We want to add a smoothing hand plane to the range, for joiners, furniture makers and school workshops. It's the last plane to touch a board: it takes very thin shavings and leaves the surface ready for finish. Plan on 20,000 a year. It lives in unheated shops and gets handled with sweaty hands, but people will wipe it with oil. It has to fit the tool lockers, so no more than 280 mm long, 70 mm wide and 150 mm high over everything. Keep it between 1.4 and 1.8 kg: lighter and it chatters, heavier and arms give out.

It should cut a strip at least 45 mm wide. Curly grain tears unless the gap in the sole ahead of the edge is tight, so that gap must close to 0.5 mm or less and open to at least 2 mm, measured with the edge level with the sole. A screwdriver is fine for that. Depth is set by finger: the edge must draw up inside the sole and, with the gap wide, come at least 1 mm below it. A full turn of the control should change the cut by no more than 0.5 mm, with no more than one turn of slack when you reverse. The user also needs to level the edge by hand, at least 1° each way.

The blade comes out for sharpening many times a week, so it has to be released and clamped again without tools, with 50 N of thumb force at most. Reckon on 150 N of push from the rear hand and 100 N of downward press from the front one.

---

## What the hands and the wood ask

The rear hand pushes with 150 N. In the worst case all of it reaches the edge as a force backwards. On a blade lying at 45°, 150 × cos 45° = 106 N of that drives the blade up its bed, so the clamp must hold more than 106 N by friction. The clamp must still let a finger slide the blade, and it must open under a thumb.

The gap ahead of the edge has to change by at least 1.5 mm, so either the blade's bed or the front of the sole must move.

## Choosing the layout

| Choice | Taken | Alternative, and why it loses |
|---|---|---|
| Blade support | Bevel down at 45°, on a separate wedge (the frog) that slides in the body | Bevel up on a 12° bed: a 3.5 mm floor thins to nothing over 3.5 / tan 12° = 16 mm behind the mouth, a feather edge in cast metal. A 45° bed cast in one with the body: the gap then needs packing under the blade, or a sliding toe whose joint breaks the sole just ahead of the edge |
| Depth control | Nut on a horizontal stud, working a 2:1 lever | Screw along the bed: the same 1.27 mm pitch gives 1.27 × sin 45° = 0.90 mm a turn, over the 0.5 mm limit |
| Blade clamp | Cap hooked under a screw, tightened by a cam | Cap with a thumbscrew: enough force, but several turns each time, and the grip is set anew by feel |
| Body metal | Grey iron | Aluminium: the floor alone (246 × 61 × 3.5 mm) would be 0.24 kg lighter, which takes the 1.6 kg plane under 1.4 kg |

## Bed, mouth and sole

The sole is 246 × 61 mm with a 3.5 mm floor. The mouth cuts 53.4 mm out of the 61 mm width, so the cheeks carry the bending there. They are about 30 mm high at the mouth and rise to 42.5 mm behind it. They are 3.2 mm thick at the floor and, through the 1.5° draft, about 2.2 mm at the hump.

The frog stands on two milled seats, 5 and 23.5 mm above the sole, astride a 6 mm rib that keeps it square. It slides 1.9 mm forward and 0.5 mm back. With the edge flush, the gap runs from 0.3 to 2.7 mm. A screw at the rear moves the frog through a forked clip, and two screws lock it. To hold 150 N at a friction of 0.15, each needs 500 N of pull.

## Holding the blade, yet letting it slide

The iron is 50.8 mm wide and 2 mm thick. Its 25° bevel leaves 20° of clearance. A chipbreaker lies on it with its lip 0.5 mm behind the edge, to curl the shaving before it tears.

I set the cap screw to about 500 N. The blade then grips on both faces with 2 × 0.15 × 500 = 150 N, against the 106 N needed. The cap rocks about the screw, so the cam carries about 240 N and the nose 260 N. The cam's high point is 10.1 mm from its pin and its resting flat 9.9 mm, so the load keeps it shut. A leaf spring lies between cam and blade, so that the cam doesn't drag the blade as it turns.

## Depth and levelling by finger

The lever (the yoke) has arms of 22.5 and 11.4 mm. One turn moves the blade 1.27 × 11.4 / 22.5 = 0.64 mm along the bed, which is 0.46 mm of depth. Both arms follow the sine of the same angle, so the ratio holds over the whole travel. The thread is left-hand, so turning the nut clockwise, seen from behind, deepens the cut. At full depth its rim is still about 26 mm ahead of the rear handle, which leaves room for a finger.

For levelling, a lever riveted to the frog carries a disc in the iron's slot, 9 mm from the pivot. Swung 22°, it moves the disc 3.4 mm sideways and turns the iron 1.9°.

## Handles on rods

Knob and rear handle (the tote) are beech, each clamped by a threaded rod and a barrel nut. The tote's rod leans 26° along the grip and carries the short grain. Pushing with 150 N, 58 mm above the seat, pulls the rod with 150 × 58 / 56 = 155 N. A boss and a nib in the body keep the tote from turning.

## Materials and processes at 20,000 a year

At this volume patterns, dies and heading tools pay.

| Pieces | Material | Process | What it asks of the shape |
|---|---|---|---|
| Body, frog | Grey iron | Sand cast, stress relieved, milled, tapped; sole and cheeks ground | Draft, 2 mm fillets, stock only where pieces fit |
| Lever cap | Ductile iron | Sand cast, milled, polished, nickel plated | Hollows that draw without a core |
| Cam lever | Steel C45 | Drop forged, milled, hardened, ground, plated | One parting, crowned faces |
| Iron | Tool steel O1 | Blanked, hardened to 60 HRC, ground | Round corners |
| Chipbreaker | Steel C45 | Pierced, formed, tapped, lip ground | One thickness, wide bends |
| Yoke halves | Steel 16MnCr5 | Stamped, welded, drilled, case hardened | One thickness |
| Lateral lever, leaf spring | Spring steel | Stamped from strip | Plain outlines, shallow bends |
| Thumb tab, disc | Steel DC01 | Blanked, plated | One thickness |
| Frog clip | Steel C45 | Blanked, hardened | One thickness |
| Screws, rivets, cam pin, depth stud | Cold-heading steel C10C | Headed; threads rolled | No undercuts; the adjusting screw's groove is turned |
| Depth nut, barrel nuts | Brass C360 | Turned from bar | Plain grooves |
| Knob, tote | Beech | Turned; routed; lacquered | Hollows that a cutter reaches |
| Handle rods | Steel S235 | Wire, threaded at both ends | One diameter |

Bought: M6 washers (ISO 7089), a 4 × 24 coiled pin (ISO 8750) for the yoke, and a 3 × 4 grooved pin (ISO 8746) for the leaf spring.

## Putting it together

1. Rivet tab and disc to the lateral lever, and the lever to the frog. Screw on the clip, pin the yoke, lift the nut into its fork and drive the stud through the nut into the frog.
2. Start the adjusting screw in the body. Fit the knob on its rod. Set the tote straight down on boss and nib, then put in its leaning rod and nut together.
3. Lower the frog so that its clip enters the adjusting screw's groove. Fit washers, frog screws and cap screw.
4. Pin the cam and the leaf spring to the lever cap, and screw the chipbreaker to the iron. Lay on the blade, hook on the cap and shut the cam.

## Checked against the brief

- **Envelope:** met, 247 × 61 × 134 mm.
- **Mass:** met, 1.6 kg.
- **Cutting width:** met, 50.8 mm.
- **Gap:** met, 0.3 to 2.7 mm with the edge flush.
- **Depth range:** met, from 2.5 mm inside the sole to 2.1 mm below it with the gap wide. At the tightest gap the chipbreaker meets the front of the mouth when the edge is about 0.6 mm below.
- **Depth per turn:** met, 0.46 mm.
- **Slack on reversing:** missed until its tolerances are set. At nominal sizes a 1.058 mm pitch would leave about 0.9 turn; the 1.27 mm pitch brings this to 0.9 × 1.058 / 1.27 = 0.75 turn. It can still pass one turn if the plays at groove, pin and blade are all at their widest. The tolerances of the three plays, together with the play of the nut on its thread, have to be worked out to fit in the quarter turn left, which is 0.25 × 1.27 = 0.32 mm at the nut. The model doesn't have them yet.
- **Levelling:** met, 1.9° each way.
- **Thumb force:** to be tested. I estimate 22 N at a 500 N clamp, and 44 N if the user sets the cap screw a quarter turn past contact. That is why the cam lever reaches 47 mm from its pin: at 35 mm the second case would take 59 N, which misses the limit, and 59 × 35 / 47 = 44 N. Its tip lies 5 mm above the iron.
- **Hand loads:** to be tested. The sums hold for the blade (150 N against 106 N), the frog screws (2.5 Nm on a screwdriver gives 2.5 / (0.2 × 5.49) = 2.3 kN each, against 500 N) and the tote rod (155 N, against the 330 N at which beech begins to dent under its nut). The knob's 100 N also holds: on its foot of 397 mm² it is 0.25 N/mm², against about 5 N/mm² for denting.
- **Damp and sweat:** iron, chipbreaker, sole, cheeks and the frog's face and feet stay bare and depend on the oil; the plane is oiled before packing.
- **Volume:** the processes suit 20,000 a year.

Two weak spots stay open. Dragging the plane back by the tote tips it about its heel, only 11 mm from the rod's line. A 60 N pull then puts about 330 N under the barrel nut, where beech begins to dent, and the nut needs tightening again; before release it must get a stiff washer under it, wider than the nut, and a wider bore in the tote to take it. And the chipbreaker's 1.9 mm strip gives its screw little more than one turn of thread. I estimate that it bears 3.2 kN against 1.35 kN from a screwdriver turned with 2.5 Nm. A strong hand reaches about 5 Nm, and so 2 × 1.35 = 2.7 kN; the thread is still to be tested at that torque.

design.py (build123d, millimetres) builds the pieces and their assembly, and ends with product, the parts list, where each made piece names the folder of its shop programs. Its other words: bodies: what moves as one, the first standing still; joins: how the copies of a body hold; joints: a tree, each at 0 in the pose drawn; holds_by: the pair that keeps a setting, or hand, or load; lifted: off the floor for this move; stops: copies that meet at the end of a range; loops: pins that close a linkage; followers: pushed along until they touch; order: each copy with the way it comes from, and how far; show: about six seconds of the product at work; along: threaded on before the wire is fixed; pushed: stays until it is moved on; bends: pressed aside as the other moves; yearly: how many are made in a year; spec: the ratings, loads, sizes and flows of such a product; turn: leaves its place by turning. Part 1 of 2:

FILE: design.py
"""Smoothing plane, size No. 4. The origin lies where the face of the frog meets the sole.
Places on the bed are u, up the slope from there, and w, square off the face."""
from math import asin, cos, degrees, radians, sin, tan

from build123d import *


# Threads, as diameter and pitch
NO_12 = (5.49, 1.058)
NO_9_32 = (7.14, 1.058)  # 9/32-24: cap screw
DEPTH_THREAD = (7.14, 1.27)  # 9/32-20, left-hand: depth stud
NO_1_4 = (6.35, 1.058)  # 1/4-24: frog adjusting screw
NO_7_32 = (5.56, 1.058)  # 7/32-24: clip screw
NO_5_16 = (7.94, 1.411)  # 5/16-18: chipbreaker screw

# Body
BED_ANGLE, DRAFT = 45, 1.5
BED = Plane.XY.rotated((0, -BED_ANGLE, 0))
SLANT = 1 / cos(radians(BED_ANGLE))
TOE, TOE_CORNER, HEEL_CORNER, WIDTH, FLOOR, CHEEK, FILLET = -69, -58.5, 163, 61, 3.5, 3.2, 2
HEEL = (180.2, 0, 22)
CHEEK_TOP = [(-53, 9.7), (-30, 16), (-12, 25), (8, 37.5), (28, 42.5), (48, 38), (68, 26), (90, 18.5), (120, 15.3), (150, 13.5)]
CHEEK_BREAK = 0.6
RIB_X, RIB_T, RIB_TOP = -17.5, 4.4, 20.5
MOUTH_FRONT, MOUTH_REAR, MOUTH_W = -5, 1.2, 53.4
RAMP_X, RAMP_R = 0.5, 1.65  # the ramp behind the mouth, and the radius at its ends
LOW_SEAT, LOW_SEAT_END, HIGH_SEAT = 5, 17, 23.5  # the two seats of the frog
SEAT_BACK, SEAT_BOSS_R, GUIDE_W, GUIDE_TOP, GUIDE_X, GUIDE_END = 51.5, 7, 6, 9, 12, 21
KNOB_X, KNOB_SEAT, KNOB_FOOT_R, RING_R, RING_TOP = -46, 6.5, 13.8, 16.6, 8.5
KNOB_BOSS_D, KNOB_BOSS_TOP = 13, 16
KNOB_SEAT_R = (KNOB_BOSS_D / 2 + 0.5, KNOB_FOOT_R + 0.5)
TOTE_X, TOTE_SEAT, TOTE_T, TOTE_TOE, TOTE_HEEL = 165, 6.5, 24, -62, 15
SPIGOTS, SPIGOT_PLAY = [(-1.2, 14.5, 7.5), (-47, 6.5, 3.5)], 0.3  # boss and nib in the tote's foot: x, their recess, height
LEAN, TOTE_BOSS_H, TOTE_ROD_HOLE, TOTE_ROD_IN = 26, 7, 10.3, 7  # along the leaning rod
ROD_AXIS = Plane.XY.rotated((0, -LEAN, 0))
ROD_HOLE, ROD_IN, ROD_THREAD = 11.8, 8.5, 11  # depth of the hole and of the rod in it, and length of its thread

# Frog and its screws
FROG_W, FROG_T, FROG_BACK = 46, 5.5, 56
FROG_STOCK, FROG_TOE, FROG_FOOT, SEAT_STEP, FROG_TOP, SPINE_W, TONGUE_W, TONGUE_T = 2, 9.6, 15, 31.5, 128, 26, 24.5, 7.5
FROG_PLAN = [(FROG_TOE, FROG_W / 2, 2), (99, FROG_W / 2, 8), (108, TONGUE_W / 2, 10), (FROG_TOP, TONGUE_W / 2, 2)]  # ogee top
FROG_PARTING, SPINE_T = 1, 11
SPINE = [(96, -SPINE_T, 3), (101.5, -15.5, 5), (108.5, -TONGUE_T, 5), (FROG_TOP + 1, -TONGUE_T)]
FROG_SCREW_X, FROG_SCREW_Y, FROG_SLOT_W = 40, 12.5, 6
WELL_FLOOR, WELL_STOCK, WELL_DEEP, WELL_W, WELL_DRAFT, WASHER_SEAT = 28.5, 1.5, 25, 15, 2.2, 12.7
FROG_TRAVEL = (-1.9, RAMP_X)  # from a mouth of 0.3 to in line with the ramp
FROG_SLOT_X, WELL_X = FROG_SCREW_X - sum(FROG_TRAVEL) / 2, FROG_SCREW_X - FROG_TRAVEL[0]
ADJUSTER_Z, RISE = 17.3, 3  # the adjusting screw rises to the rear, so that drill and tap pass 6 over the tote's boss
CLIP_OUT, CLIP_DROP, CLIP_TOP, CLIP_T, CLIP_W, ADJUSTER_NECK = 6.5, 11.2, 6, 2.28, 16, 6.6
CLIP_PAD_X, CLIP_PAD_TOP = 60, CLIP_TOP + 0.6  # the pad as cast, and how far above the clip screw it is milled
STUD_Z, STUD_BOSS, STUD_BOSS_UNDER, STUD_BOSS_TOP = 42, 67, 34, 51.5
STUD_OUT, STUD_IN, DOG_D, STUD_SLOT = 26, 8.3, 4.5, (1.2, 2)  # its dog point is driven tight on the floor of its hole
FROG_SCREW_HOLE, CAP_SCREW_HOLE, STUD_HOLE, CLIP_SCREW_HOLE = 14, 11.5, 11.8, 11.5  # depths
NOTCH_W, NOTCH_TOP = GUIDE_W + 0.2, GUIDE_TOP + 1.5
POCKET, POCKET_DEEP, WINDOW_U, WINDOW_L, WINDOW_W = (26, 22.6, 8.3), 4.2, 88, 21, 6.6

# Iron and chipbreaker
IRON_W, IRON_T, BEVEL, EDGE_U, SLOT_W, SLOT_END = 50.8, 2, 25, 1.5, 11.1, 157.5
IRON = [(0, IRON_W / 2), (148.5, IRON_W / 2, 6), (174.5, 16.5, 4), (178.5, 0, 55)]
KEYHOLE_X, KEYHOLE_D = 40, 17.5
BREAKER_T, SETBACK, HUMP, LIP_RELIEF = 1.9, 0.5, 3, 5
LIP_U, BREAKER_TOP = EDGE_U + SETBACK, IRON_T + BREAKER_T
BREAKER = [(0, IRON_W / 2), (86, IRON_W / 2, 40), (122, 14, 3), (125.5, 0, 42)]
HUMP_LINE = [(0, 0), (HUMP + BREAKER_T, HUMP + BREAKER_T, 8), (25, HUMP + BREAKER_T, 8), (40, BREAKER_T, 6), (126, BREAKER_T)]
BREAKER_SCREW_U, BREAKER_HEAD_D, OPENING = 84, 16, (20, 12, 4)
FEED = 6.5  # travel that brings the edge from 2.5 above the sole to 2.1 below it

# Depth nut and yoke
NUT_X, NUT_L, NUT_D, RIM_W = 67.6, 21, 31.6, 8.4
COLLAR_D, COLLAR_T, NECK_D, GROOVE_W = 15, 1.8, 10, 7.75
YOKE_U, YOKE_W, YOKE_T, YOKE_PIN_D, YOKE_PIN_L = 100.5, -8.5, 2.28, 4, 24  # ISO 8750 coiled pin, 4.3 when free
YOKE_HOLE = YOKE_PIN_D + 0.1  # running fit
FORK_ARM, TIP_ARM, PAD_D, TIP_D, HUB_D, TIP_PLAY = 22.5, 11.4, 7.5, 4.6, 9, 0.2
FORK_TAPER, TIP_TAPER = [(0, 4), (FORK_ARM, 1.6)], [(0, 3.3), (TIP_ARM, 1.8)]  # half widths of the arms
JOGGLE = [(-12, 0), (12, 0, 3.5 + YOKE_T), (16.4, 5.2, 3.5), (30, 5.2)]  # inner face of each half
YOKE_AT = BED.from_local_coords((YOKE_U, 0, YOKE_W))
GROOVE_X = NUT_X + COLLAR_T + GROOVE_W / 2
YOKE_LEAN = asin((YOKE_AT.X - GROOVE_X) / FORK_ARM)
TIP_U = YOKE_U + TIP_ARM * sin(YOKE_LEAN)
TIP_WINDOW = (TIP_D + TIP_PLAY, 13, 1)

# Lateral lever
LATERAL_U, LATERAL_T, RECESS_DEEP, LATERAL_SWING = 121.5, 1.52, 2.8, 22
DISC_ARM, DISC_D, DISC_T, DISC_RIVET_D, PIVOT_D = 9, 10.8, 2.66, 3, 3.5
RECESS_U, RECESS_W = LATERAL_U - DISC_ARM - DISC_D / 2 - 0.8, DISC_D + 2 * DISC_ARM * sin(radians(LATERAL_SWING))
LATERAL_L, LATERAL_TIP_R, TENON_X, TENON_L, TENON_SLOT = 68.3, 2.6, 59, 5, (6.85, 1.85)
THUMB_TAB = [(-12, 0), (-12, -1.5, 1), (2.5, -11.5, 6), (9.2, -3.5, 4), (9.2, 0)]
DISC_HOLE, DISC_PLAY, DISC_SINK = 4.3, 0.1, 0.9  # the disc rolls on the shoulder of its rivet

# Lever cap, measured from its screw, and cam
CAP_SCREW_U, CAP_UNDER, CAP_NOSE, CAP_END = 61.5, 10.3, -46.5, 56
CAP_SEAT, CAP_TOP, CAP_W, CAP_NECK = 17.4, 18.9, 47.6, 19.2
CAP_FACE = [(CAP_NOSE, CAP_UNDER + 0.3), (-34, 14.2), (-22, 16.4), (-6, CAP_SEAT)]
CAP_PLAN = [(CAP_NOSE, CAP_W / 2, 2), (-8.4, CAP_W / 2, 3), (16, CAP_NECK / 2, 70), (CAP_END, CAP_NECK / 2, 3)]
KIDNEY, KIDNEY_NOSE, CAP_HEAD_D = [(-4.8, 1.3), (-13.1, -6.5), (2.6, -3.3), (-2.3, 3.5)], 1.3, 10.6  # ends of tangent arcs
CAP_STOCK, CAP_SLOPE, CAP_MIDDLE = 1.5, 3, 12.8  # the parting slopes, so that it stays between the face and the hollows
CAP_PARTING = Pos(Z=CAP_MIDDLE) * Rot(Y=-CAP_SLOPE)
CAP_HOLLOWS = [([(-22, 19.5, 3), (-9.6, 19.5, 3), (8.5, 9.1, 3)], 0.1), ([(21, 5.6, 3), (38.5, 5.6, 3)], 0.7)]  # outline, floor
PANEL_X, PANEL, PANEL_DEEP = -29.5, (10.5, 40, 1), 0.9
CAM_X, CAM_W, CAM_T, CAM_PIN_D, FORK_X, FORK_W = 49.5, 14.2, 6.2, 3.5, 43.2, 6.5
CAM_PIN_L, CAM_PIN_SINK = CAP_NECK, 0.6
SPRING_T, SPRING_W, SPRING_RIVET_X, SPRING_RIVET_D, SPRING_RIVET_L, SPRING_RIVET_HOLE = 0.38, 14, 14.5, 3, 4, 4.2
SPRING_LOW = BREAKER_TOP + SPRING_T
SPRING_LINE = [(9.5, CAP_UNDER), (20.5, CAP_UNDER, 4), (47, SPRING_LOW, 4), (55.8, SPRING_LOW, 2), (57.5, SPRING_LOW + 0.5)]
SPRING_PLAN = [(SPRING_LINE[0][0], SPRING_W / 2), (CAM_X, SPRING_W / 2), (SPRING_LINE[-1][0], FORK_W / 2)]
CAM_FLAT = SPRING_LOW - CAM_W  # the cam stops on this flat, just past the high point of its nose
CAM_LOBE = [(-1.5, 5), (-5.2, 4.2, 2), (-5.2, CAM_FLAT, 3.8), (6.3, CAM_FLAT, 0.8), (6.3, -2.5)]
SPOON = [  # sections as x, y, droop, width, thickness
    (-7, 2.3, 0, 5.8, 4.6), (-3, 2.3, 0, 6.8, 4.6), (1, 2.4, 0, 6.8, 4.6), (4.5, 2.5, 0, 6.8, 4.6), (7.8, 2.7, 0, 7.2, 4.4),
    (12, 2.9, 0, 8.6, 4.3), (17, 3.1, 0, 10.8, 4.1), (22.5, 3.2, 0, 13, 4), (28, 3.3, 0, 15, 3.8), (33, 3.1, 8, 17, 3.8),
    (39, 1.3, 25, 16, 3.7), (44, -2.2, 45, 12, 3.2), (47.2, -6.5, 62, 5, 2.5)]
CAM_NECK, CAM_HOLE, FORGE_DRAFT = 7.6, 3.6, 6
CAM_OPEN = 108

# Handles
KNOB_H = 64
KNOB_SIDE = [(KNOB_FOOT_R, 0), (12.3, 8.6), (13.7, 28.4), (19.2, 40.6), (5, KNOB_H)]  # ends of tangent arcs
TOTE_FRONT = [(TOTE_TOE, -5), (TOTE_TOE, 10.5, 10.4), (-8, 10.5, 14.5), (-68, 95.5)]
TOTE_BACK = [(22, 117), (-18, 81.5, 17.5), (15.5, 29.5, 58), (11.3, -5)]
TOTE_TOP = [(-70, 72), (-24, 101), (20, 105)]
TOTE_ROUND, HORN_ROUND = 10, 2
BARREL_D, BARREL_L, BARREL_SLOT = 11, 16, (1.2, 1.8)
NUT_BORE_D = BARREL_D + 0.5
BORE_D, BOSS_BORE_D, BOSS_BORE, TOTE_NUT_SEAT = 6.5, 16, 11, 84
LOWER_BORE_D, LOWER_BORE, OVER_SPIGOT = 8, 47, 0.6
KNOB_NUT_SEAT = KNOB_H - BARREL_L + 0.4
KNOB_ROD_L = KNOB_SEAT + KNOB_NUT_SEAT + ROD_IN - KNOB_BOSS_TOP + ROD_IN
TOTE_ROD_L = TOTE_NUT_SEAT + ROD_IN - TOTE_BOSS_H + TOTE_ROD_IN

# Half sections of the round pieces
NUT_SIDE = [(COLLAR_D / 2 - 0.4, 0), (COLLAR_D / 2, 0.4), (COLLAR_D / 2, 10.6, 1), (NUT_D / 2 - 2, NUT_L - RIM_W),
            (NUT_D / 2, NUT_L - RIM_W, 0.8), (NUT_D / 2, NUT_L - 2)]
NUT_BACK = [(NUT_D / 2, NUT_L, 0.8), (13, NUT_L), (12.5, NUT_L - 0.5), (12.5, NUT_L - 4, 1)]  # recess
NUT_GROOVES = [(COLLAR_T, GROOVE_W, NECK_D), *[(NUT_L - RIM_W * k / 3 - 0.45, 0.9, NUT_D - 1.6) for k in (1, 2)]]
BARREL = [(0, 0), (BARREL_D / 2, 0, 0.4), (BARREL_D / 2, 2.5), (4, 6.5, 8), (BARREL_D / 2, 10.5), (BARREL_D / 2, BARREL_L - 0.4),
          (3, BARREL_L, 20), (0, BARREL_L)]  # waist
WASHER_T, ADJUSTER_COLLAR, ADJUSTER_GROOVE = 1.6, 1.5, 2.5
SHOULDER_D, PINCH = 4.5, 0.2  # the shoulder ends short of the frog, so that the head is riveted friction-tight on the lever
PIVOT_HEAD_R, PIVOT_TOP = 3.1, RECESS_DEEP - 0.3  # the head stays under the face, so that the iron swings over it
PIVOT_HEAD = [(0, PIVOT_TOP), (PIVOT_HEAD_R, PIVOT_TOP, 0.5), (PIVOT_HEAD_R, LATERAL_T), (SHOULDER_D / 2, LATERAL_T),
              (SHOULDER_D / 2, PINCH), (PIVOT_D / 2, PINCH)]
AXLE_R, AXLE_L = (DISC_HOLE - DISC_PLAY) / 2, DISC_T + DISC_PLAY
DISC_AXLE = [(0, AXLE_L), (AXLE_R + DISC_SINK, AXLE_L), (AXLE_R, AXLE_L - DISC_SINK), (AXLE_R, 0)]

# Screws: thread, length, plain length, half section of the head, width and depth of the slot
FROG_SCREW = NO_12, 16, 2, [(5.25, 0), (5.25, 3.5, 1), (0, 3.5)], (1.4, 1.7)
CLIP_SCREW = NO_7_32, 9.5, 1.1, [(4.75, 0), (4.75, 3.2, 2), (0, 3.2)], (1.4, 1.6)
ADJUSTING_SCREW = NO_1_4, 14, 1.1, [(5.25, 0), (5.25, 7.5, 0.8), (0, 7.5)], (1.4, 2)
BREAKER_SCREW = NO_5_16, 4.8, 1.5, [(BREAKER_HEAD_D / 2, 0), (BREAKER_HEAD_D / 2, 3.2, 0.8), (0, 3.2)], (1.6, 1.6)
CAP_SCREW = NO_9_32, 25.5, 13, [(CAP_HEAD_D / 2, 0), (CAP_HEAD_D / 2, 2, 2), (2.4, 4, 7), (0, 4)], (1.2, 1.8)

# Where the pieces and the tapped holes lie
BACKWARD, OVER = Rot(Y=90), Rot(X=180)
AT_BED = BED.location
AT_CAP = AT_BED * Pos(CAP_SCREW_U, 0)
AT_CAM = AT_CAP * Pos(CAM_X, 0, CAM_W) * Rot(X=90)
AT_LATERAL = AT_BED * Pos(LATERAL_U, 0, -RECESS_DEEP)
AT_DISC = AT_LATERAL * Pos(-DISC_ARM, 0, LATERAL_T)
AT_YOKE = Pos(YOKE_AT) * Rot(Y=90 + degrees(YOKE_LEAN)) * Rot(X=-90)
AT_SEATS = [Pos(FROG_SCREW_X, side * FROG_SCREW_Y, HIGH_SEAT) for side in (-1, 1)]
AT_ADJUSTER = Pos(SEAT_BACK, 0, ADJUSTER_Z) * Rot(Y=-RISE) * BACKWARD
AT_CLIP = AT_ADJUSTER * Pos(-CLIP_DROP, 0, CLIP_OUT)
AT_STUD = Pos(STUD_BOSS, 0, STUD_Z) * BACKWARD
AT_KNOB, AT_KNOB_BOSS = Pos(KNOB_X, 0, KNOB_SEAT), Pos(KNOB_X, 0, KNOB_BOSS_TOP)
AT_TOTE = Pos(TOTE_X, 0, TOTE_SEAT)
AT_ROD = AT_TOTE * ROD_AXIS.location
AT_TOTE_BOSS = AT_ROD * Pos(Z=TOTE_BOSS_H)

UP, DOWN = (Align.CENTER, Align.CENTER, Align.MIN), (Align.CENTER, Align.CENTER, Align.MAX)


def path(corners, close=False):
    """A line through corners (x, y) or (x, y, radius)."""
    with BuildLine() as line:
        Polyline([c[:2] for c in corners], close=close)
        for x, y, *radius in corners if close else corners[1:-1]:
            if radius:
                fillet(line.vertices().sort_by_distance((x, y))[0], *radius)
    return line.wire()


def figure(corners):
    face = Face(path(corners, close=True))
    return face if face.normal_at().Z > 0 else Face(path(corners[::-1], close=True))


def both_sides(half):
    return half + [(c[0], -c[1], *c[2:]) for c in reversed(half) if c[1]]


def tangent_arcs(ends, heading):
    with BuildLine() as line:
        for pair in zip(ends, ends[1:]):
            heading = TangentArc(pair, tangent=heading) % 1
    return line.wire()


def drafted(outline, height, angle=DRAFT, radius=0):
    """A form that stands on its outline and narrows by its draft, with a radius round its top."""
    with BuildPart() as form:
        extrude(outline, height)
        draft(form.faces().filter_by(Plane.XY, reverse=True), Plane.XY, angle)
        if radius:
            fillet(form.edges().group_by(Axis.Z)[-1], radius)
    return form.part


def parted(outline, height, angle=DRAFT):
    """A form that is widest on the parting at z = 0, and draws both ways."""
    with BuildPart() as form:
        add(drafted(outline, height, angle))
        mirror(about=Plane.XY)
    return form.part


def on_bed(u, w, *radius):
    point = BED.from_local_coords((u, 0, w))
    return (point.X, point.Z, *radius)


def turned(profile):
    """A round piece from its half section (r, z)."""
    with BuildPart() as piece:
        with BuildSketch(Plane.XZ):
            add(figure(profile))
        revolve(axis=Axis.Z)
    return piece.part


def slotted(profile, width, depth):
    """A round piece with a screwdriver slot."""
    with BuildPart() as piece:
        add(turned(profile))
        with Locations((0, 0, max(c[1] for c in profile) - depth)):
            Box(30, width, depth, align=UP, mode=Mode.SUBTRACT)
    return piece.part


def tap_drill(thread):
    return round(thread[0] - thread[1], 1)


def tapped(thread, depth):
    """A blind tapped hole under z = 0, with its drilled end."""
    d, pitch = thread
    core, end = tap_drill(thread) / 2, 1.5 * pitch - depth
    return turned([(0, 1), (d / 2, 1), (d / 2, end), (core, end), (core, -depth), (0, -depth - 0.6 * core)])


def countersunk(d, length, sink):
    """A rivet about z = 0 with a flush head at each end."""
    r, z = d / 2, length / 2
    return turned(both_sides([(0, z), (r + sink, z), (r, z - sink)]))


def screw(thread, length, plain, head, slot):
    """A slotted screw whose head stands on z = 0."""
    r = thread[0] / 2
    return slotted([(0, -length), (r - 0.6, -length), (r, 0.6 - length), (r, 0), *head], *slot)


def rod(d, length):
    with BuildPart() as piece:
        Cylinder(d / 2, length, align=UP)
        chamfer(piece.edges().filter_by(GeomType.CIRCLE), d / 10)
    return piece.part


def formed(line, thickness, width, side):
    """A strip that is bent along a line in XZ."""
    with BuildPart() as strip:
        with BuildSketch(Plane.XZ):
            add(Face(path(line).offset_2d(thickness, side=side)))
        extrude(amount=width / 2, both=True)
    return strip.part


def sole():
    with BuildSketch() as plan:
        with BuildLine():
            ThreePointArc((TOE_CORNER, -WIDTH / 2), (TOE, 0), (TOE_CORNER, WIDTH / 2))
            add(path(both_sides([(TOE_CORNER, WIDTH / 2), (HEEL_CORNER, WIDTH / 2), HEEL])))
        make_face()
    return plan.face()


def feet(part):
    """The edges where bosses stand on a plate."""
    return [edge for face in part.faces() for foot in face.inner_wires() for edge in foot.edges()]


def cheek_line():
    """The top edge of a cheek, from toe to heel."""
    with BuildLine() as line:
        top = Spline(CHEEK_TOP)
        TangentArc(top @ 0, (TOE_CORNER + 0.5, FLOOR - 1), tangent=-(top % 0))
        TangentArc(top @ 1, (HEEL_CORNER - 0.5, FLOOR - 1), tangent=top % 1)
    return line.wire()


def guide_rib():
    half, root = GUIDE_W / 2 + 1, FLOOR - 0.2
    plan = [(GUIDE_X - 1, half, 2), (24, half, 5), (FROG_SCREW_X, FROG_SCREW_Y + 4, 2), (FROG_SCREW_X, FROG_SCREW_Y - 2, 2), (27, 0, 3)]
    with BuildPart() as rib, Locations((0, 0, root)):
        Box(2 * SEAT_BACK, FROG_W, 1, align=DOWN)
        add(drafted(figure(both_sides(plan)), GUIDE_TOP - root))
        fillet(feet(rib), FILLET)
    return rib.part

def body_casting(stock=0):
    """The inside of the body, on a channel that is still too long, wide and deep; stock lies on the seats and round the spigots."""
    inner, high, top = WIDTH / 2 - CHEEK, 50, cheek_line()
    front, boss_in, boss_out = FROG_SCREW_X - SEAT_BOSS_R, FROG_SCREW_Y - SEAT_BOSS_R, FROG_SCREW_Y + SEAT_BOSS_R
    with BuildPart() as cheeks:
        with BuildSketch(Plane.XZ):
            with BuildLine():
                add(top)
                Line(top @ 0, top @ 1)
            make_face()
        extrude(amount=WIDTH / 2 + 5, both=True)
        with BuildSketch(Plane.YZ):
            flare = inner + high * tan(radians(DRAFT))
            add(figure([(-flare, FLOOR + high), (-inner, FLOOR, FILLET), (inner, FLOOR, FILLET), (flare, FLOOR + high)]))
        extrude(amount=200, both=True, mode=Mode.SUBTRACT)
    with BuildPart() as body:
        with Locations((0, 0, FLOOR)):
            Box(400, WIDTH + 12, 10, align=DOWN)
        # Ring for the knob, pad for the tote, and the high seat of the frog
        floor = Plane.XY.offset(FLOOR)
        with BuildSketch(floor), Locations((KNOB_X, 0)):
            Circle(RING_R)
        extrude(amount=RING_TOP - FLOOR, taper=8)
        with BuildSketch(floor), Locations((TOTE_X + (TOTE_TOE + TOTE_HEEL) / 2 - 0.4, 0)):
            SlotOverall(TOTE_HEEL - TOTE_TOE + 1.2, TOTE_T + 1.2)
        extrude(amount=TOTE_SEAT + stock - FLOOR, taper=3)
        seat = figure(both_sides([(SEAT_BACK, SEAT_BOSS_R, 5), (FROG_SCREW_X + 4, boss_out, 6.5), (front, boss_out, 6.5), (front, boss_in, 3),
                                  (FROG_SCREW_X, boss_in, 3)]))
        add(floor * drafted(seat, HIGH_SEAT + stock - FLOOR))
        fillet(feet(body), FILLET)
        add(cheeks)
        # Cross rib ahead of the mouth
        with BuildSketch(Plane.XZ), Locations((RIB_X, 0)):
            crest = RIB_T / 2 - (RIB_TOP - FLOOR) * tan(radians(DRAFT))
            add(Rot(Z=90) * figure(both_sides([(FLOOR - 0.6, 6), (FLOOR, RIB_T / 2, 3), (RIB_TOP, crest, 1)])))
        extrude(amount=inner + 1, both=True)
        # Low seat and Y-shaped guide rib
        seat = figure(both_sides([(RAMP_X + FLOOR - 2.5, FROG_W / 2 + 1, 5), (LOW_SEAT_END + 1, FROG_W / 2 + 1, 5)]))
        add(floor * drafted(seat, LOW_SEAT + stock - FLOOR, 50))
        add(guide_rib())
        # Bosses for the rods, and the nib under the tote's toe
        with BuildSketch(floor), Locations((KNOB_X, 0)):
            Circle(KNOB_BOSS_D / 2)
        extrude(amount=KNOB_BOSS_TOP - FLOOR, taper=DRAFT)
        for x, d, height in SPIGOTS:
            with BuildSketch(floor), Locations((TOTE_X + x, 0)):
                Circle((d - SPIGOT_PLAY) / 2 + stock)
            extrude(amount=TOTE_SEAT + height + stock - FLOOR, taper=DRAFT if stock else 0)
        with Locations(AT_TOTE_BOSS):
            Box(17, TOTE_T, 8, align=UP, mode=Mode.SUBTRACT)
    return body.part


def make_body():
    with BuildPart() as body:
        add(body_casting())
        extrude(sole(), 50, dir=(0, 0, 1), mode=Mode.INTERSECT)
        sides = body.edges().filter_by_position(Axis.Z, FLOOR + 1, 50).group_by(Axis.Y)
        chamfer(sides[0] + sides[-1], CHEEK_BREAK)
        # Mouth, and the ramp behind it
        with Locations(((MOUTH_FRONT + MOUTH_REAR) / 2, 0)):
            Box(MOUTH_REAR - MOUTH_FRONT, MOUTH_W, 16, mode=Mode.SUBTRACT)
        with BuildSketch(Plane(origin=(RAMP_X, 0, 0), x_dir=BED.z_dir, z_dir=BED.x_dir)):
            RectangleRounded(5, MOUTH_W, RAMP_R, align=(Align.MIN, Align.CENTER))
        extrude(amount=10, mode=Mode.SUBTRACT)
        with BuildSketch(Plane.XY.offset(KNOB_SEAT)), Locations((KNOB_X, 0)):
            Circle(KNOB_SEAT_R[1])
            Circle(KNOB_SEAT_R[0], mode=Mode.SUBTRACT)
        extrude(amount=5, mode=Mode.SUBTRACT)
        with BuildSketch(Plane.XY.offset(LOW_SEAT)):  # flanks and front of the guide rib
            with Locations([(GUIDE_END - 6, side * (GUIDE_W + 12.7) / 2) for side in (1, -1)]):
                SlotCenterToCenter(12, 12.7)
            Rectangle(2 * GUIDE_X, 2 * GUIDE_W)
        extrude(amount=GUIDE_TOP, mode=Mode.SUBTRACT)
        # Tapped holes
        with Locations(AT_KNOB_BOSS):
            add(tapped(NO_12, ROD_HOLE), mode=Mode.SUBTRACT)
        with Locations(AT_TOTE_BOSS):
            add(tapped(NO_12, TOTE_ROD_HOLE), mode=Mode.SUBTRACT)
        with Locations(AT_SEATS):
            add(tapped(NO_12, FROG_SCREW_HOLE), mode=Mode.SUBTRACT)
        with Locations(AT_ADJUSTER):
            Hole(NO_1_4[0] / 2, SEAT_BACK - FROG_SCREW_X + 1)
    return body.part


def frog_rebate():
    """The room behind the frog, on both sides of its spine."""
    with BuildPart() as rebate:
        with BuildSketch(Plane.XZ):
            add(figure([(FROG_BACK, 0), (FROG_BACK, FROG_BACK - FROG_T * SLANT, 25), on_bed(FROG_TOP + 10, -FROG_T), (FROG_TOP, 0)]))
        extrude(amount=-FROG_W)
        split(bisect_by=Plane(AT_BED * Pos(0, SPINE_W / 2, -FROG_T) * Rot(X=-90 - DRAFT)))
        fillet(rebate.faces().sort_by(Axis.Y)[0].edges(), FILLET)
        mirror(about=Plane.XZ)
    return rebate.part


def frog_wedge():
    """The outside of the casting, with stock on the face, the feet and both pads behind."""
    foot, seat, boss = LOW_SEAT - FROG_STOCK, HIGH_SEAT - FROG_STOCK, STUD_BOSS + FROG_STOCK
    outline, rebate = parted(figure(both_sides(FROG_PLAN)), 35), frog_rebate()
    with BuildPart() as wedge:
        with BuildSketch(Plane.XZ):
            add(figure([(foot - FROG_STOCK * SLANT, foot), (FROG_FOOT - FROG_STOCK, foot), (seat + FROG_FOOT - LOW_SEAT, seat, 3),
                        (CLIP_PAD_X, seat), (CLIP_PAD_X, STUD_BOSS_UNDER, FILLET), (boss, STUD_BOSS_UNDER), (boss, boss - SPINE_T * SLANT, 3),
                        *[on_bed(*corner) for corner in SPINE], on_bed(FROG_TOP + 1, FROG_STOCK)]))
        extrude(amount=FROG_W, both=True)
        add(AT_BED * Pos(Z=FROG_PARTING) * outline, mode=Mode.INTERSECT)
        add(rebate, mode=Mode.SUBTRACT)
    return wedge.part


def frog_hollows():
    """What is cast into the face: the wells for the frog screws, the pocket for the chipbreaker screw and the window for the yoke."""
    above, pocket_u = FROG_STOCK + 1, BREAKER_SCREW_U - FEED - BREAKER_HEAD_D / 2 - 0.15
    well = drafted(SlotCenterPoint((-15, 0), (0, 0), WELL_W), WELL_DEEP, WELL_DRAFT, FILLET)
    pocket = drafted(RectangleRounded(*POCKET, align=(Align.MIN, Align.CENTER)), above + POCKET_DEEP, radius=FILLET)
    window = drafted(SlotOverall(WINDOW_L, WINDOW_W, align=(Align.MIN, Align.CENTER)), 22)
    return [*[Pos(WELL_X, side * FROG_SCREW_Y, WELL_FLOOR + WELL_STOCK + WELL_DEEP) * OVER * well for side in (1, -1)],
            AT_BED * Pos(pocket_u, 0, above) * OVER * pocket, AT_BED * Pos(WINDOW_U, 0, above) * OVER * window]


def frog_slot():
    return SlotOverall(NO_12[0] + FROG_TRAVEL[1] - FROG_TRAVEL[0], FROG_SLOT_W)


def lateral_recess():
    """The wall of the recess for the lateral lever, which is open at the top of the frog."""
    return both_sides([(FROG_TOP + 6, RECESS_W / 2), (RECESS_U, RECESS_W / 2, 4.5)])


def make_frog():
    wedge, hollows, slot = frog_wedge(), frog_hollows(), frog_slot()
    with BuildPart() as frog:
        add(wedge)
        add(hollows, mode=Mode.SUBTRACT)
        split(bisect_by=BED, keep=Keep.BOTTOM)
        # Feet, high seat, stud boss and pad for the clip
        split(bisect_by=Plane.XY.offset(LOW_SEAT))
        with Locations(Pos(SEAT_STEP, 0, HIGH_SEAT) * OVER, AT_STUD * Pos(STUD_Z - STUD_BOSS_TOP, 0), AT_CLIP * Pos(-CLIP_PAD_TOP, 0)):
            Box(35, 2 * FROG_W, 15, align=(Align.MIN, Align.CENTER, Align.MIN), mode=Mode.SUBTRACT)
        # Seats and slots for the frog screws, notch for the guide rib and recess for the lateral lever
        with BuildSketch(Plane.XY.offset(WELL_FLOOR)), Locations((WELL_X, FROG_SCREW_Y), (WELL_X, -FROG_SCREW_Y)):
            SlotCenterPoint((-15, 0), (0, 0), WASHER_SEAT)
        extrude(amount=5, mode=Mode.SUBTRACT)
        with BuildSketch(Plane.XY.offset(WELL_FLOOR)), Locations((FROG_SLOT_X, FROG_SCREW_Y), (FROG_SLOT_X, -FROG_SCREW_Y)):
            add(slot)
        extrude(amount=-10, mode=Mode.SUBTRACT)
        with Locations((0, 0, NOTCH_TOP)):
            Box(60, NOTCH_W, 10, align=DOWN, mode=Mode.SUBTRACT)
        extrude(BED * figure(lateral_recess()), -RECESS_DEEP, mode=Mode.SUBTRACT)
        # Holes
        with Locations(AT_LATERAL):
            Hole(PIVOT_D / 2 + 0.05)
        with Locations(AT_YOKE):
            Hole(YOKE_PIN_D / 2)
        with Locations(AT_CAP):
            add(tapped(NO_9_32, CAP_SCREW_HOLE), mode=Mode.SUBTRACT)
        with Locations(AT_STUD):
            add(tapped(DEPTH_THREAD, STUD_HOLE), mode=Mode.SUBTRACT)
        with Locations(AT_CLIP):
            add(tapped(NO_7_32, CLIP_SCREW_HOLE), mode=Mode.SUBTRACT)
    return frog.part


def make_iron():
    with BuildPart() as iron:
        with BuildSketch():
            add(figure(both_sides(IRON)))
            with Locations((KEYHOLE_X, 0)):
                Circle(KEYHOLE_D / 2, mode=Mode.SUBTRACT)
                SlotOverall(SLOT_END - KEYHOLE_X, SLOT_W, align=(Align.MIN, Align.CENTER), mode=Mode.SUBTRACT)
        extrude(amount=IRON_T)
        split(bisect_by=Plane.XY.offset(IRON_T).rotated((0, BEVEL, 0)))
    return iron.part


def chipbreaker_plan():
    with BuildSketch() as plan:
        add(figure(both_sides(BREAKER)))
        for u, size in (CAP_SCREW_U + FEED / 2, OPENING), (TIP_U, TIP_WINDOW):
            with Locations((u - LIP_U, 0)):
                RectangleRounded(*size, mode=Mode.SUBTRACT)
    return plan.face()


def make_chipbreaker():
    with BuildPart() as breaker:
        extrude(chipbreaker_plan(), 10)
        add(formed(HUMP_LINE, BREAKER_T, WIDTH, Side.RIGHT), mode=Mode.INTERSECT)
        with BuildSketch(Plane.XZ):  # the lip is undercut, so that its front edge bears
            Polygon((0, 0), (6, 0), (6, 6 * tan(radians(LIP_RELIEF))), align=None)
        extrude(amount=WIDTH / 2, both=True, mode=Mode.SUBTRACT)
        with Locations((BREAKER_SCREW_U - LIP_U, 0)):
            Hole(NO_5_16[0] / 2)
    return breaker.part


def cap_section(stock=0):
    """The lever cap from the side; stock lies under its nose."""
    pad = BREAKER_TOP + HUMP
    back = [(-25, CAP_UNDER, 60), (CAP_NOSE + 5, pad + 1), (CAP_NOSE + 4 - stock, pad - stock), (CAP_NOSE, pad - stock)]
    with BuildSketch() as side:
        with BuildLine():
            Spline(CAP_FACE, tangents=[(1, 0.35), (1, 0)])
            add(path([CAP_FACE[-1], (12, CAP_SEAT, 300), (CAP_END - 0.6, CAP_TOP, 1.5), (CAP_END + 1, CAP_UNDER), *back, CAP_FACE[0]]))
        make_face()
    return side.sketch


def kidney():
    """The hole that drops over the cap screw and hooks under its head."""
    with BuildSketch() as hole:
        add(Face(tangent_arcs(KIDNEY + KIDNEY[:1], (-1, 5))))
        fillet(hole.vertices().sort_by_distance(KIDNEY[0])[0], KIDNEY_NOSE)
    return hole.face()


def cap_casting(stock=0):
    outline, hole = parted(figure(both_sides(CAP_PLAN)), 10), drafted(kidney(), 12).mirror(Plane.XY)
    hollows = [Pos(Z=-floor - 5) * drafted(figure(both_sides(plan)), 5, radius=FILLET) for plan, floor in CAP_HOLLOWS]
    with BuildPart() as cap:
        add(CAP_PARTING * outline)
        with BuildSketch(Plane.XZ):
            add(cap_section(stock))
        extrude(amount=WIDTH / 2, both=True, mode=Mode.INTERSECT)
        with BuildPart(mode=Mode.SUBTRACT):  # sunk panel
            with BuildSketch(CAP_PARTING), Locations((PANEL_X, 0)):
                RectangleRounded(*PANEL)
            extrude(amount=10)
            with BuildSketch(Plane.XZ), Locations((0, -PANEL_DEEP)):
                add(cap_section())
            extrude(amount=WIDTH / 2, both=True, mode=Mode.SUBTRACT)
        with Locations(CAP_PARTING):
            add(Pos(Z=6) * hole, mode=Mode.SUBTRACT)
            add(hollows, mode=Mode.SUBTRACT)  # in the back, each side of the pad for the spring
    return cap.part


def make_lever_cap():
    with BuildPart() as cap:
        add(cap_casting())
        with Locations((FORK_X, 0, CAM_W)):
            Box(20, FORK_W, 20, align=(Align.MIN, Align.CENTER, Align.CENTER), mode=Mode.SUBTRACT)
        with Locations(Pos(CAM_X, 0, CAM_W) * Rot(X=90)):
            add(countersunk(CAM_HOLE, CAM_PIN_L + 2, CAM_PIN_SINK + 1 - (CAM_HOLE - CAM_PIN_D) / 2), mode=Mode.SUBTRACT)
        with Locations((SPRING_RIVET_X, 0, CAP_UNDER)):
            r = SPRING_RIVET_D / 2
            add(turned([(0, 0), (r, 0), (r, SPRING_RIVET_HOLE), (0, SPRING_RIVET_HOLE + 0.6 * r)]), mode=Mode.SUBTRACT)
    return cap.part


def cam_forging():
    """The spoon and its lobe, both crowned for draft."""
    with BuildPart() as cam:
        add(parted(figure([(-6.6, 2), (-6.6, CAM_FLAT - 1.4, 4), (7.6, CAM_FLAT - 1.4, 1.5), (5.5, 2)]), CAM_T / 2 + 0.45, FORGE_DRAFT))
        for x, y, droop, width, thick in SPOON:
            half = width / 2
            rim = thick / 2 - half * tan(radians(FORGE_DRAFT))
            with BuildSketch(Pos(x, y) * Rot(X=-90) * Rot(Y=90 + droop)):
                add(figure(both_sides([(-thick / 2, 0, half), (-rim, half, 0.7), (rim, half, 0.7), (thick / 2, 0, half)])))
        loft()
    return cam.part


def make_cam_lever():
    with BuildPart() as cam:
        add(cam_forging())
        extrude(figure(CAM_LOBE + [(10, -15), (-10, -15), (-10, 8)]), CAM_T, both=True, mode=Mode.SUBTRACT)
        with Locations((0, 0, CAM_T), (0, 0, -CAM_T)):
            Box(2 * CAM_NECK, 30, CAM_T, mode=Mode.SUBTRACT)
        Hole(CAM_HOLE / 2)
    return cam.part


def make_leaf_spring():
    with BuildPart() as spring:
        extrude(figure(both_sides(SPRING_PLAN)), CAP_TOP)
        add(formed(SPRING_LINE, SPRING_T, CAP_W, Side.RIGHT), mode=Mode.INTERSECT)
        with Locations((SPRING_RIVET_X, 0)):
            Hole(SPRING_RIVET_D / 2 + 0.1)
    return spring.part


def make_cam_pin():
    return countersunk(CAM_PIN_D, CAM_PIN_L, CAM_PIN_SINK)


def make_spring_rivet():
    r, tip = SPRING_RIVET_D / 2, -SPRING_RIVET_L
    return turned([(0, tip), (r - 0.3, tip), (r, tip + 0.6), (r, 0), (2.6, 0), (2.6, 1.8, 1.7), (0, 1.8)])


def lateral_blank():
    with BuildSketch() as blank:
        with BuildLine():
            eye = CenterArc((-DISC_ARM, 0), DISC_D / 2, 88, 184)
            tip = CenterArc((LATERAL_L - LATERAL_TIP_R, 0), LATERAL_TIP_R, -88, 176)
            Line(eye @ 1, tip @ 0)
            Line(tip @ 1, eye @ 0)
        make_face()
        Circle(SHOULDER_D / 2 + 0.06, mode=Mode.SUBTRACT)
        with Locations((TENON_X, 0)):
            SlotOverall(*TENON_SLOT, mode=Mode.SUBTRACT)
    return blank.face()


def make_lateral_lever():
    with BuildPart() as lever:
        extrude(lateral_blank(), LATERAL_T)
        with Locations((-DISC_ARM, 0, LATERAL_T)):
            add(make_disc_rivet(), mode=Mode.SUBTRACT)
    return lever.part


def thumb_tab_blank(tenon):
    return figure(THUMB_TAB + [(TENON_L / 2, 0), (TENON_L / 2, tenon), (-TENON_L / 2, tenon), (-TENON_L / 2, 0)])


def make_thumb_tab():
    with BuildPart() as tab:
        extrude(thumb_tab_blank(LATERAL_T), LATERAL_T / 2, both=True)
        with BuildSketch(Plane.XZ):  # the peened tenon fills its slot, and spreads over the lever
            SlotOverall(*TENON_SLOT)
        extrude(amount=-LATERAL_T)
        with BuildSketch(Plane.XZ.offset(-LATERAL_T)):
            SlotOverall(TENON_SLOT[0] + 0.7, TENON_SLOT[1] + 0.7)
        extrude(amount=-0.35)
    return tab.part


def make_lateral_disc():
    with BuildPart() as disc:
        Cylinder(DISC_D / 2, DISC_T, align=UP)
        with Locations((0, 0, DISC_T)):
            CounterSinkHole(DISC_HOLE / 2, DISC_HOLE / 2 + DISC_SINK, counter_sink_angle=90)
    return disc.part

def make_disc_rivet():
    r = DISC_RIVET_D / 2
    return turned(DISC_AXLE + [(r, 0), (r, DISC_SINK - LATERAL_T), (r + DISC_SINK, -LATERAL_T), (0, -LATERAL_T)])


def make_pivot_rivet():
    end = RECESS_DEEP - TONGUE_T
    return turned(PIVOT_HEAD + [(PIVOT_D / 2, end), (2.9, end), (2.9, end - 1.3, 1), (0, end - 1.3)])


def yoke_outline():
    """Hub, tip and fork pad, with the fork along +x."""
    with BuildSketch() as side:
        with Locations(Rot(Z=180 - BED_ANGLE)):
            with Locations((TIP_ARM, 0)):
                Circle(TIP_D / 2)
                Rectangle(2.6, TIP_D + 1, mode=Mode.INTERSECT)
            add(figure(both_sides(TIP_TAPER)))
        Circle(HUB_D / 2)
        add(figure(both_sides(FORK_TAPER)))
        with Locations((FORK_ARM, 0)):
            Circle(PAD_D / 2)
        fillet([v for v in side.vertices() if -HUB_D / 2 < v.X < FORK_ARM - 1 and v.Y], 1.5)
    return side.face()


def make_right_yoke_half():
    with BuildPart() as half:
        extrude(yoke_outline(), 10)
        add(formed(JOGGLE, YOKE_T, WIDTH, Side.LEFT), mode=Mode.INTERSECT)
        Hole(YOKE_HOLE / 2)
    return half.part


def make_left_yoke_half():
    return make_right_yoke_half().mirror(Plane.XY)


def make_depth_nut():  # the three bands of its rim are knurled, but drawn smooth
    with BuildPart() as nut:
        add(turned([(0, 0), *NUT_SIDE, *NUT_BACK, (0, NUT_BACK[-1][1])]))
        for z, width, d in NUT_GROOVES:
            with BuildSketch(Plane.XY.offset(z)):
                Circle(NUT_D)
                Circle(d / 2, mode=Mode.SUBTRACT)
            extrude(amount=width, mode=Mode.SUBTRACT)
        Hole(DEPTH_THREAD[0] / 2)
    return nut.part


def stud_side(under=0):
    """Half section of the stud, from the face of its boss; before rolling, its radius is under the thread's."""
    r, dog, floor = DEPTH_THREAD[0] / 2, DOG_D / 2, -STUD_HOLE - 0.3 * tap_drill(DEPTH_THREAD)
    return [(0, floor + 0.6), (1, floor + 0.6), (dog, floor + 0.6 * dog), (dog, dog - r - STUD_IN), (r - under, -STUD_IN - under),
            (r - under, STUD_OUT - 0.7 + under), (r - 0.7, STUD_OUT), (0, STUD_OUT)]


def make_depth_stud():
    return slotted(stud_side(), *STUD_SLOT)


def make_yoke_pin():
    return rod(YOKE_PIN_D, YOKE_PIN_L)


def make_frog_clip():
    prong, gap = CLIP_DROP + 5.5, ADJUSTER_NECK / 2 + 0.3
    with BuildPart() as clip:
        with BuildSketch():
            add(figure(both_sides([(-CLIP_TOP, CLIP_W / 2, 3), (prong, CLIP_W / 2, 2), (prong, gap, 1), (CLIP_DROP - 4, gap, 3.4)])))
            Circle(NO_7_32[0] / 2 + 0.22, mode=Mode.SUBTRACT)
        extrude(amount=CLIP_T)
    return clip.part


def make_adjusting_screw():
    with BuildPart() as piece:
        add(screw(*ADJUSTING_SCREW))
        with BuildSketch(Plane.XY.offset(ADJUSTER_COLLAR)):
            Circle(10)
            Circle(ADJUSTER_NECK / 2, mode=Mode.SUBTRACT)
        extrude(amount=ADJUSTER_GROOVE, mode=Mode.SUBTRACT)
    return piece.part


def make_frog_screw():
    return screw(*FROG_SCREW)


def make_clip_screw():
    return screw(*CLIP_SCREW)


def make_chipbreaker_screw():
    return screw(*BREAKER_SCREW)


def make_cap_screw():
    return screw(*CAP_SCREW)


def make_washer():
    return turned([(3.2, 0), (6, 0), (6, WASHER_T), (3.2, WASHER_T)])


def knob_side():
    return tangent_arcs(KNOB_SIDE, (0, 1))


def make_knob():
    with BuildPart() as knob:
        with BuildSketch(Plane.XZ):
            with BuildLine():
                add(knob_side())
                Polyline(KNOB_SIDE[0], (0, 0), (0, KNOB_H), KNOB_SIDE[-1])
            make_face()
        revolve(axis=Axis.Z)
        with Locations((0, 0, KNOB_H)):
            CounterBoreHole(BORE_D / 2, NUT_BORE_D / 2, KNOB_H - KNOB_NUT_SEAT)
        Hole(BOSS_BORE_D / 2, BOSS_BORE)
    return knob.part


def tote_side():
    return figure(TOTE_FRONT + [(-60, 130)] + TOTE_BACK)


def tote_ends():
    """What lies between the foot of the tote and its top."""
    with BuildSketch() as between:
        with BuildLine():
            ThreePointArc(TOTE_TOP)
            Polyline(TOTE_TOP[0], (TOTE_TOP[0][0], 0), (TOTE_TOP[2][0], 0), TOTE_TOP[2])
        make_face()
    return between.face()


def tote_shape():
    with BuildPart() as tote:
        extrude(Plane.XZ * tote_side(), TOTE_T / 2, both=True)
        fillet(tote.faces().filter_by(Plane.XZ).edges().filter_by_position(Axis.Z, -4, 110), TOTE_ROUND)
        extrude(Plane.XZ * tote_ends(), TOTE_T, both=True, mode=Mode.INTERSECT)
        fillet(tote.faces().sort_by_distance(Plane.XZ.from_local_coords(TOTE_TOP[1]))[0].edges(), HORN_ROUND)
    return tote.part


def make_tote():
    with BuildPart() as tote:
        add(tote_shape())
        with Locations(ROD_AXIS.offset(TOTE_NUT_SEAT + 25)):
            CounterBoreHole(BORE_D / 2, NUT_BORE_D / 2, 25)
        with Locations(ROD_AXIS):
            Hole(LOWER_BORE_D / 2, LOWER_BORE)
        for x, d, height in SPIGOTS:
            with Locations((x, 0)):
                Hole(d / 2, height + OVER_SPIGOT)
    return tote.part


def make_barrel_nut():
    with BuildPart() as nut:
        add(slotted(BARREL, *BARREL_SLOT))
        with Locations(OVER):
            add(tapped(NO_12, ROD_HOLE), mode=Mode.SUBTRACT)
    return nut.part


def make_knob_rod():
    return rod(NO_12[0], KNOB_ROD_L)


def make_tote_rod():
    return rod(NO_12[0], TOTE_ROD_L)


if __name__ == "__main__":
    barrel_nut, frog_screw, washer = make_barrel_nut(), make_frog_screw(), make_washer()
    wells = [seat * Pos(Z=WELL_FLOOR - HIGH_SEAT) for seat in AT_SEATS]
    assembly = Compound(children=[
        Location() * make_body(),  # Body-1
        Location() * make_frog(),  # Frog-1
        *[well * washer for well in wells],  # Washer
        *[well * Pos(Z=WASHER_T) * frog_screw for well in wells],  # Frog screw
        AT_ADJUSTER * Pos(Z=CLIP_OUT - ADJUSTER_COLLAR - (ADJUSTER_GROOVE - CLIP_T) / 2) * make_adjusting_screw(),  # Adjusting screw-1
        AT_CLIP * make_frog_clip(),  # Frog clip-1
        AT_CLIP * Pos(Z=CLIP_T) * make_clip_screw(),  # Clip screw-1
        AT_STUD * make_depth_stud(),  # Depth stud-1
        Pos(NUT_X, 0, STUD_Z) * BACKWARD * make_depth_nut(),  # Depth nut-1
        AT_YOKE * make_right_yoke_half(),  # Right yoke half-1
        AT_YOKE * make_left_yoke_half(),  # Left yoke half-1
        AT_YOKE * Pos(Z=-YOKE_PIN_L / 2) * make_yoke_pin(),  # Yoke pin-1
        AT_LATERAL * make_lateral_lever(),  # Lateral lever-1
        AT_LATERAL * Pos(TENON_X, 0) * Rot(X=90) * make_thumb_tab(),  # Thumb tab-1
        AT_DISC * make_lateral_disc(),  # Lateral disc-1
        AT_DISC * make_disc_rivet(),  # Disc rivet-1
        AT_LATERAL * make_pivot_rivet(),  # Pivot rivet-1
        AT_BED * Pos(EDGE_U, 0) * make_iron(),  # Iron-1
        AT_BED * Pos(LIP_U, 0, IRON_T) * make_chipbreaker(),  # Chipbreaker-1
        AT_BED * Pos(BREAKER_SCREW_U, 0) * OVER * make_chipbreaker_screw(),  # Chipbreaker screw-1
        AT_CAP * Pos(Z=CAP_SEAT) * Rot(Z=42) * make_cap_screw(),  # Cap screw-1
        AT_CAP * make_lever_cap(),  # Lever cap-1
        AT_CAP * make_leaf_spring(),  # Leaf spring-1
        AT_CAP * Pos(SPRING_RIVET_X, 0, CAP_UNDER - SPRING_T) * OVER * make_spring_rivet(),  # Spring rivet-1
        AT_CAM * make_cam_lever(),  # Cam lever-1
        AT_CAM * make_cam_pin(),  # Cam pin-1
        AT_KNOB * make_knob(),  # Knob-1
        AT_KNOB_BOSS * Pos(Z=-ROD_IN) * make_knob_rod(),  # Knob rod-1
        AT_KNOB * Pos(Z=KNOB_NUT_SEAT) * Rot(Z=10) * barrel_nut,  # Barrel nut-1
        AT_TOTE * make_tote(),  # Tote-1
        AT_TOTE_BOSS * Pos(Z=-TOTE_ROD_IN) * make_tote_rod(),  # Tote rod-1
        AT_ROD * Pos(Z=TOTE_NUT_SEAT) * barrel_nut,  # Barrel nut-2
    ])


def thread(size, start, end, place=Location(), male=True):
    return {"male": male, "d": size[0], "pitch": size[1], "from": (place * Pos(Z=start)).position, "to": (place * Pos(Z=end)).position}


def rolled(size, length, plain, *head):
    return thread(size, -plain, -length)


def rod_ends(length):
    return thread(NO_12, 0, ROD_THREAD), thread(NO_12, length - ROD_THREAD, length)


def tap(size, place, hole):
    return thread(size, 0, 1.5 * size[1] - hole, place, male=False)


def made(name, material, finish, *threads, **more):
    return {name: {"folder": name.lower().replace(" ", "_"), "material": material, "finish": finish, "threads": threads, **more}}


def put(copies, way=None, travel=30):
    return {"put": copies.split(", ")} | ({"from": tuple(way), "travel": travel} if way else {})


X, Y, Z, U, W, LEANING = Vector(1, 0, 0), Vector(0, 1, 0), Vector(0, 0, 1), BED.x_dir, BED.z_dir, ROD_AXIS.z_dir
RISING, CLIP_UP = Plane(AT_CLIP).z_dir, -Plane(AT_CLIP).x_dir
WIRE, STRIP, YOKE_STEEL = "cold-heading steel C10C", "steel DC01", "case-hardening steel 16MnCr5"
NUT_TRAVEL = (STUD_BOSS - NUT_X, (FEED + TIP_PLAY / 2) * FORK_ARM / TIP_ARM + (GROOVE_W - PAD_D) / 2)
NUT_TURN = [360 * way / DEPTH_THREAD[1] for way in NUT_TRAVEL]

product = {
    "name": "Smoothing hand plane No. 4",
    "yearly": 20000,
    "pieces": {
        **made("Body", "cast iron", "cast iron", tap(NO_12, AT_KNOB_BOSS, ROD_HOLE), tap(NO_12, AT_TOTE_BOSS, TOTE_ROD_HOLE),
               *[tap(NO_12, seat, FROG_SCREW_HOLE) for seat in AT_SEATS], thread(NO_1_4, 0, FROG_SCREW_X - SEAT_BACK, AT_ADJUSTER, male=False),
               inside="black paint"),
        **made("Frog", "cast iron", "black paint", tap(NO_9_32, AT_CAP, CAP_SCREW_HOLE), tap(DEPTH_THREAD, AT_STUD, STUD_HOLE),
               tap(NO_7_32, AT_CLIP, CLIP_SCREW_HOLE)),  # its face and feet stay bare
        **made("Frog screw", WIRE, "blackened steel", rolled(*FROG_SCREW)),
        **made("Adjusting screw", WIRE, "blackened steel", rolled(*ADJUSTING_SCREW)),
        **made("Frog clip", "steel C45", "blackened steel"),
        **made("Clip screw", WIRE, "blackened steel", rolled(*CLIP_SCREW)),
        # The threads of the stud, of its hole in the frog and of the nut are left-hand
        **made("Depth stud", WIRE, "blackened steel", thread(DEPTH_THREAD, STUD_OUT, -STUD_IN)),
        **made("Depth nut", "brass C360", "blackened brass", thread(DEPTH_THREAD, 0, NUT_BACK[-1][1], male=False)),
        **made("Right yoke half", YOKE_STEEL, "blackened steel"),
        **made("Left yoke half", YOKE_STEEL, "blackened steel"),
        **made("Lateral lever", "spring steel", "nickel"),
        **made("Thumb tab", STRIP, "nickel", set=True),
        **made("Lateral disc", STRIP, "nickel"),
        **made("Disc rivet", WIRE, "nickel", set=True),
        **made("Pivot rivet", WIRE, "nickel", set=True),
        **made("Iron", "tool steel O1", "steel"),
        **made("Chipbreaker", "steel C45", "steel", thread(NO_5_16, 0, BREAKER_T, Pos(BREAKER_SCREW_U - LIP_U, 0), male=False)),
        **made("Chipbreaker screw", WIRE, "blackened steel", rolled(*BREAKER_SCREW)),
        **made("Cap screw", WIRE, "nickel", rolled(*CAP_SCREW)),
        **made("Lever cap", "ductile iron", "nickel"),
        **made("Leaf spring", "spring steel", "blackened steel", flexible=True),
        **made("Cam lever", "steel C45", "nickel"),
        **made("Cam pin", WIRE, "nickel", set=True),
        **made("Knob", "beech", "#1d1719 paint"),
        **made("Tote", "beech", "#1d1719 paint"),
        **made("Knob rod", "mild steel S235", "zinc steel", *rod_ends(KNOB_ROD_L)),
        **made("Tote rod", "mild steel S235", "zinc steel", *rod_ends(TOTE_ROD_L)),
        **made("Barrel nut", "brass C360", "nickel", tap(NO_12, OVER, ROD_HOLE)),
        "Washer": {"bought": "ISO7089 M6"},
        "Yoke pin": {"bought": f"coiled spring pin ISO 8750 {YOKE_PIN_D} x {YOKE_PIN_L}", "material": "spring steel",
                     "finish": "blackened steel", "grams": 1.4},
        "Spring rivet": {"bought": f"round head grooved pin ISO 8746 {SPRING_RIVET_D} x {SPRING_RIVET_L}", "material": "steel",
                         "finish": "steel", "grams": 0.5},
    },
    "bodies": {
        "body": ["Body-1"],
        "adjuster": ["Adjusting screw-1"],
        # The cap is fast only while its cam is shut; with the cam open it unhooks, and the cap screw turns to set its grip
        "frog": ["Frog-1", "Frog clip-1", "Clip screw-1", "Depth stud-1", "Yoke pin-1", "Pivot rivet-1", "Cap screw-1", "Lever cap-1",
                 "Leaf spring-1", "Spring rivet-1", "Cam pin-1"],
        "nut": ["Depth nut-1"],
        "yoke": ["Right yoke half-1", "Left yoke half-1"],
        "lever": ["Lateral lever-1", "Thumb tab-1", "Disc rivet-1"],
        "disc": ["Lateral disc-1"],
        "blade": ["Iron-1", "Chipbreaker-1", "Chipbreaker screw-1"],  # with its screw slack, the chipbreaker slides on the iron
        "cam": ["Cam lever-1"],
    },
    "joins": [
        ["Yoke pin-1", "Frog-1", "press"], ["Right yoke half-1", "Left yoke half-1", "weld"], ["Pivot rivet-1", "Frog-1", "stake"],
        ["Thumb tab-1", "Lateral lever-1", "stake"], ["Disc rivet-1", "Lateral lever-1", "stake"], ["Cam pin-1", "Lever cap-1", "stake"],
        ["Spring rivet-1", "Lever cap-1", "press"],  # it grips by the raised edges of its grooves, which aren't drawn
    ],
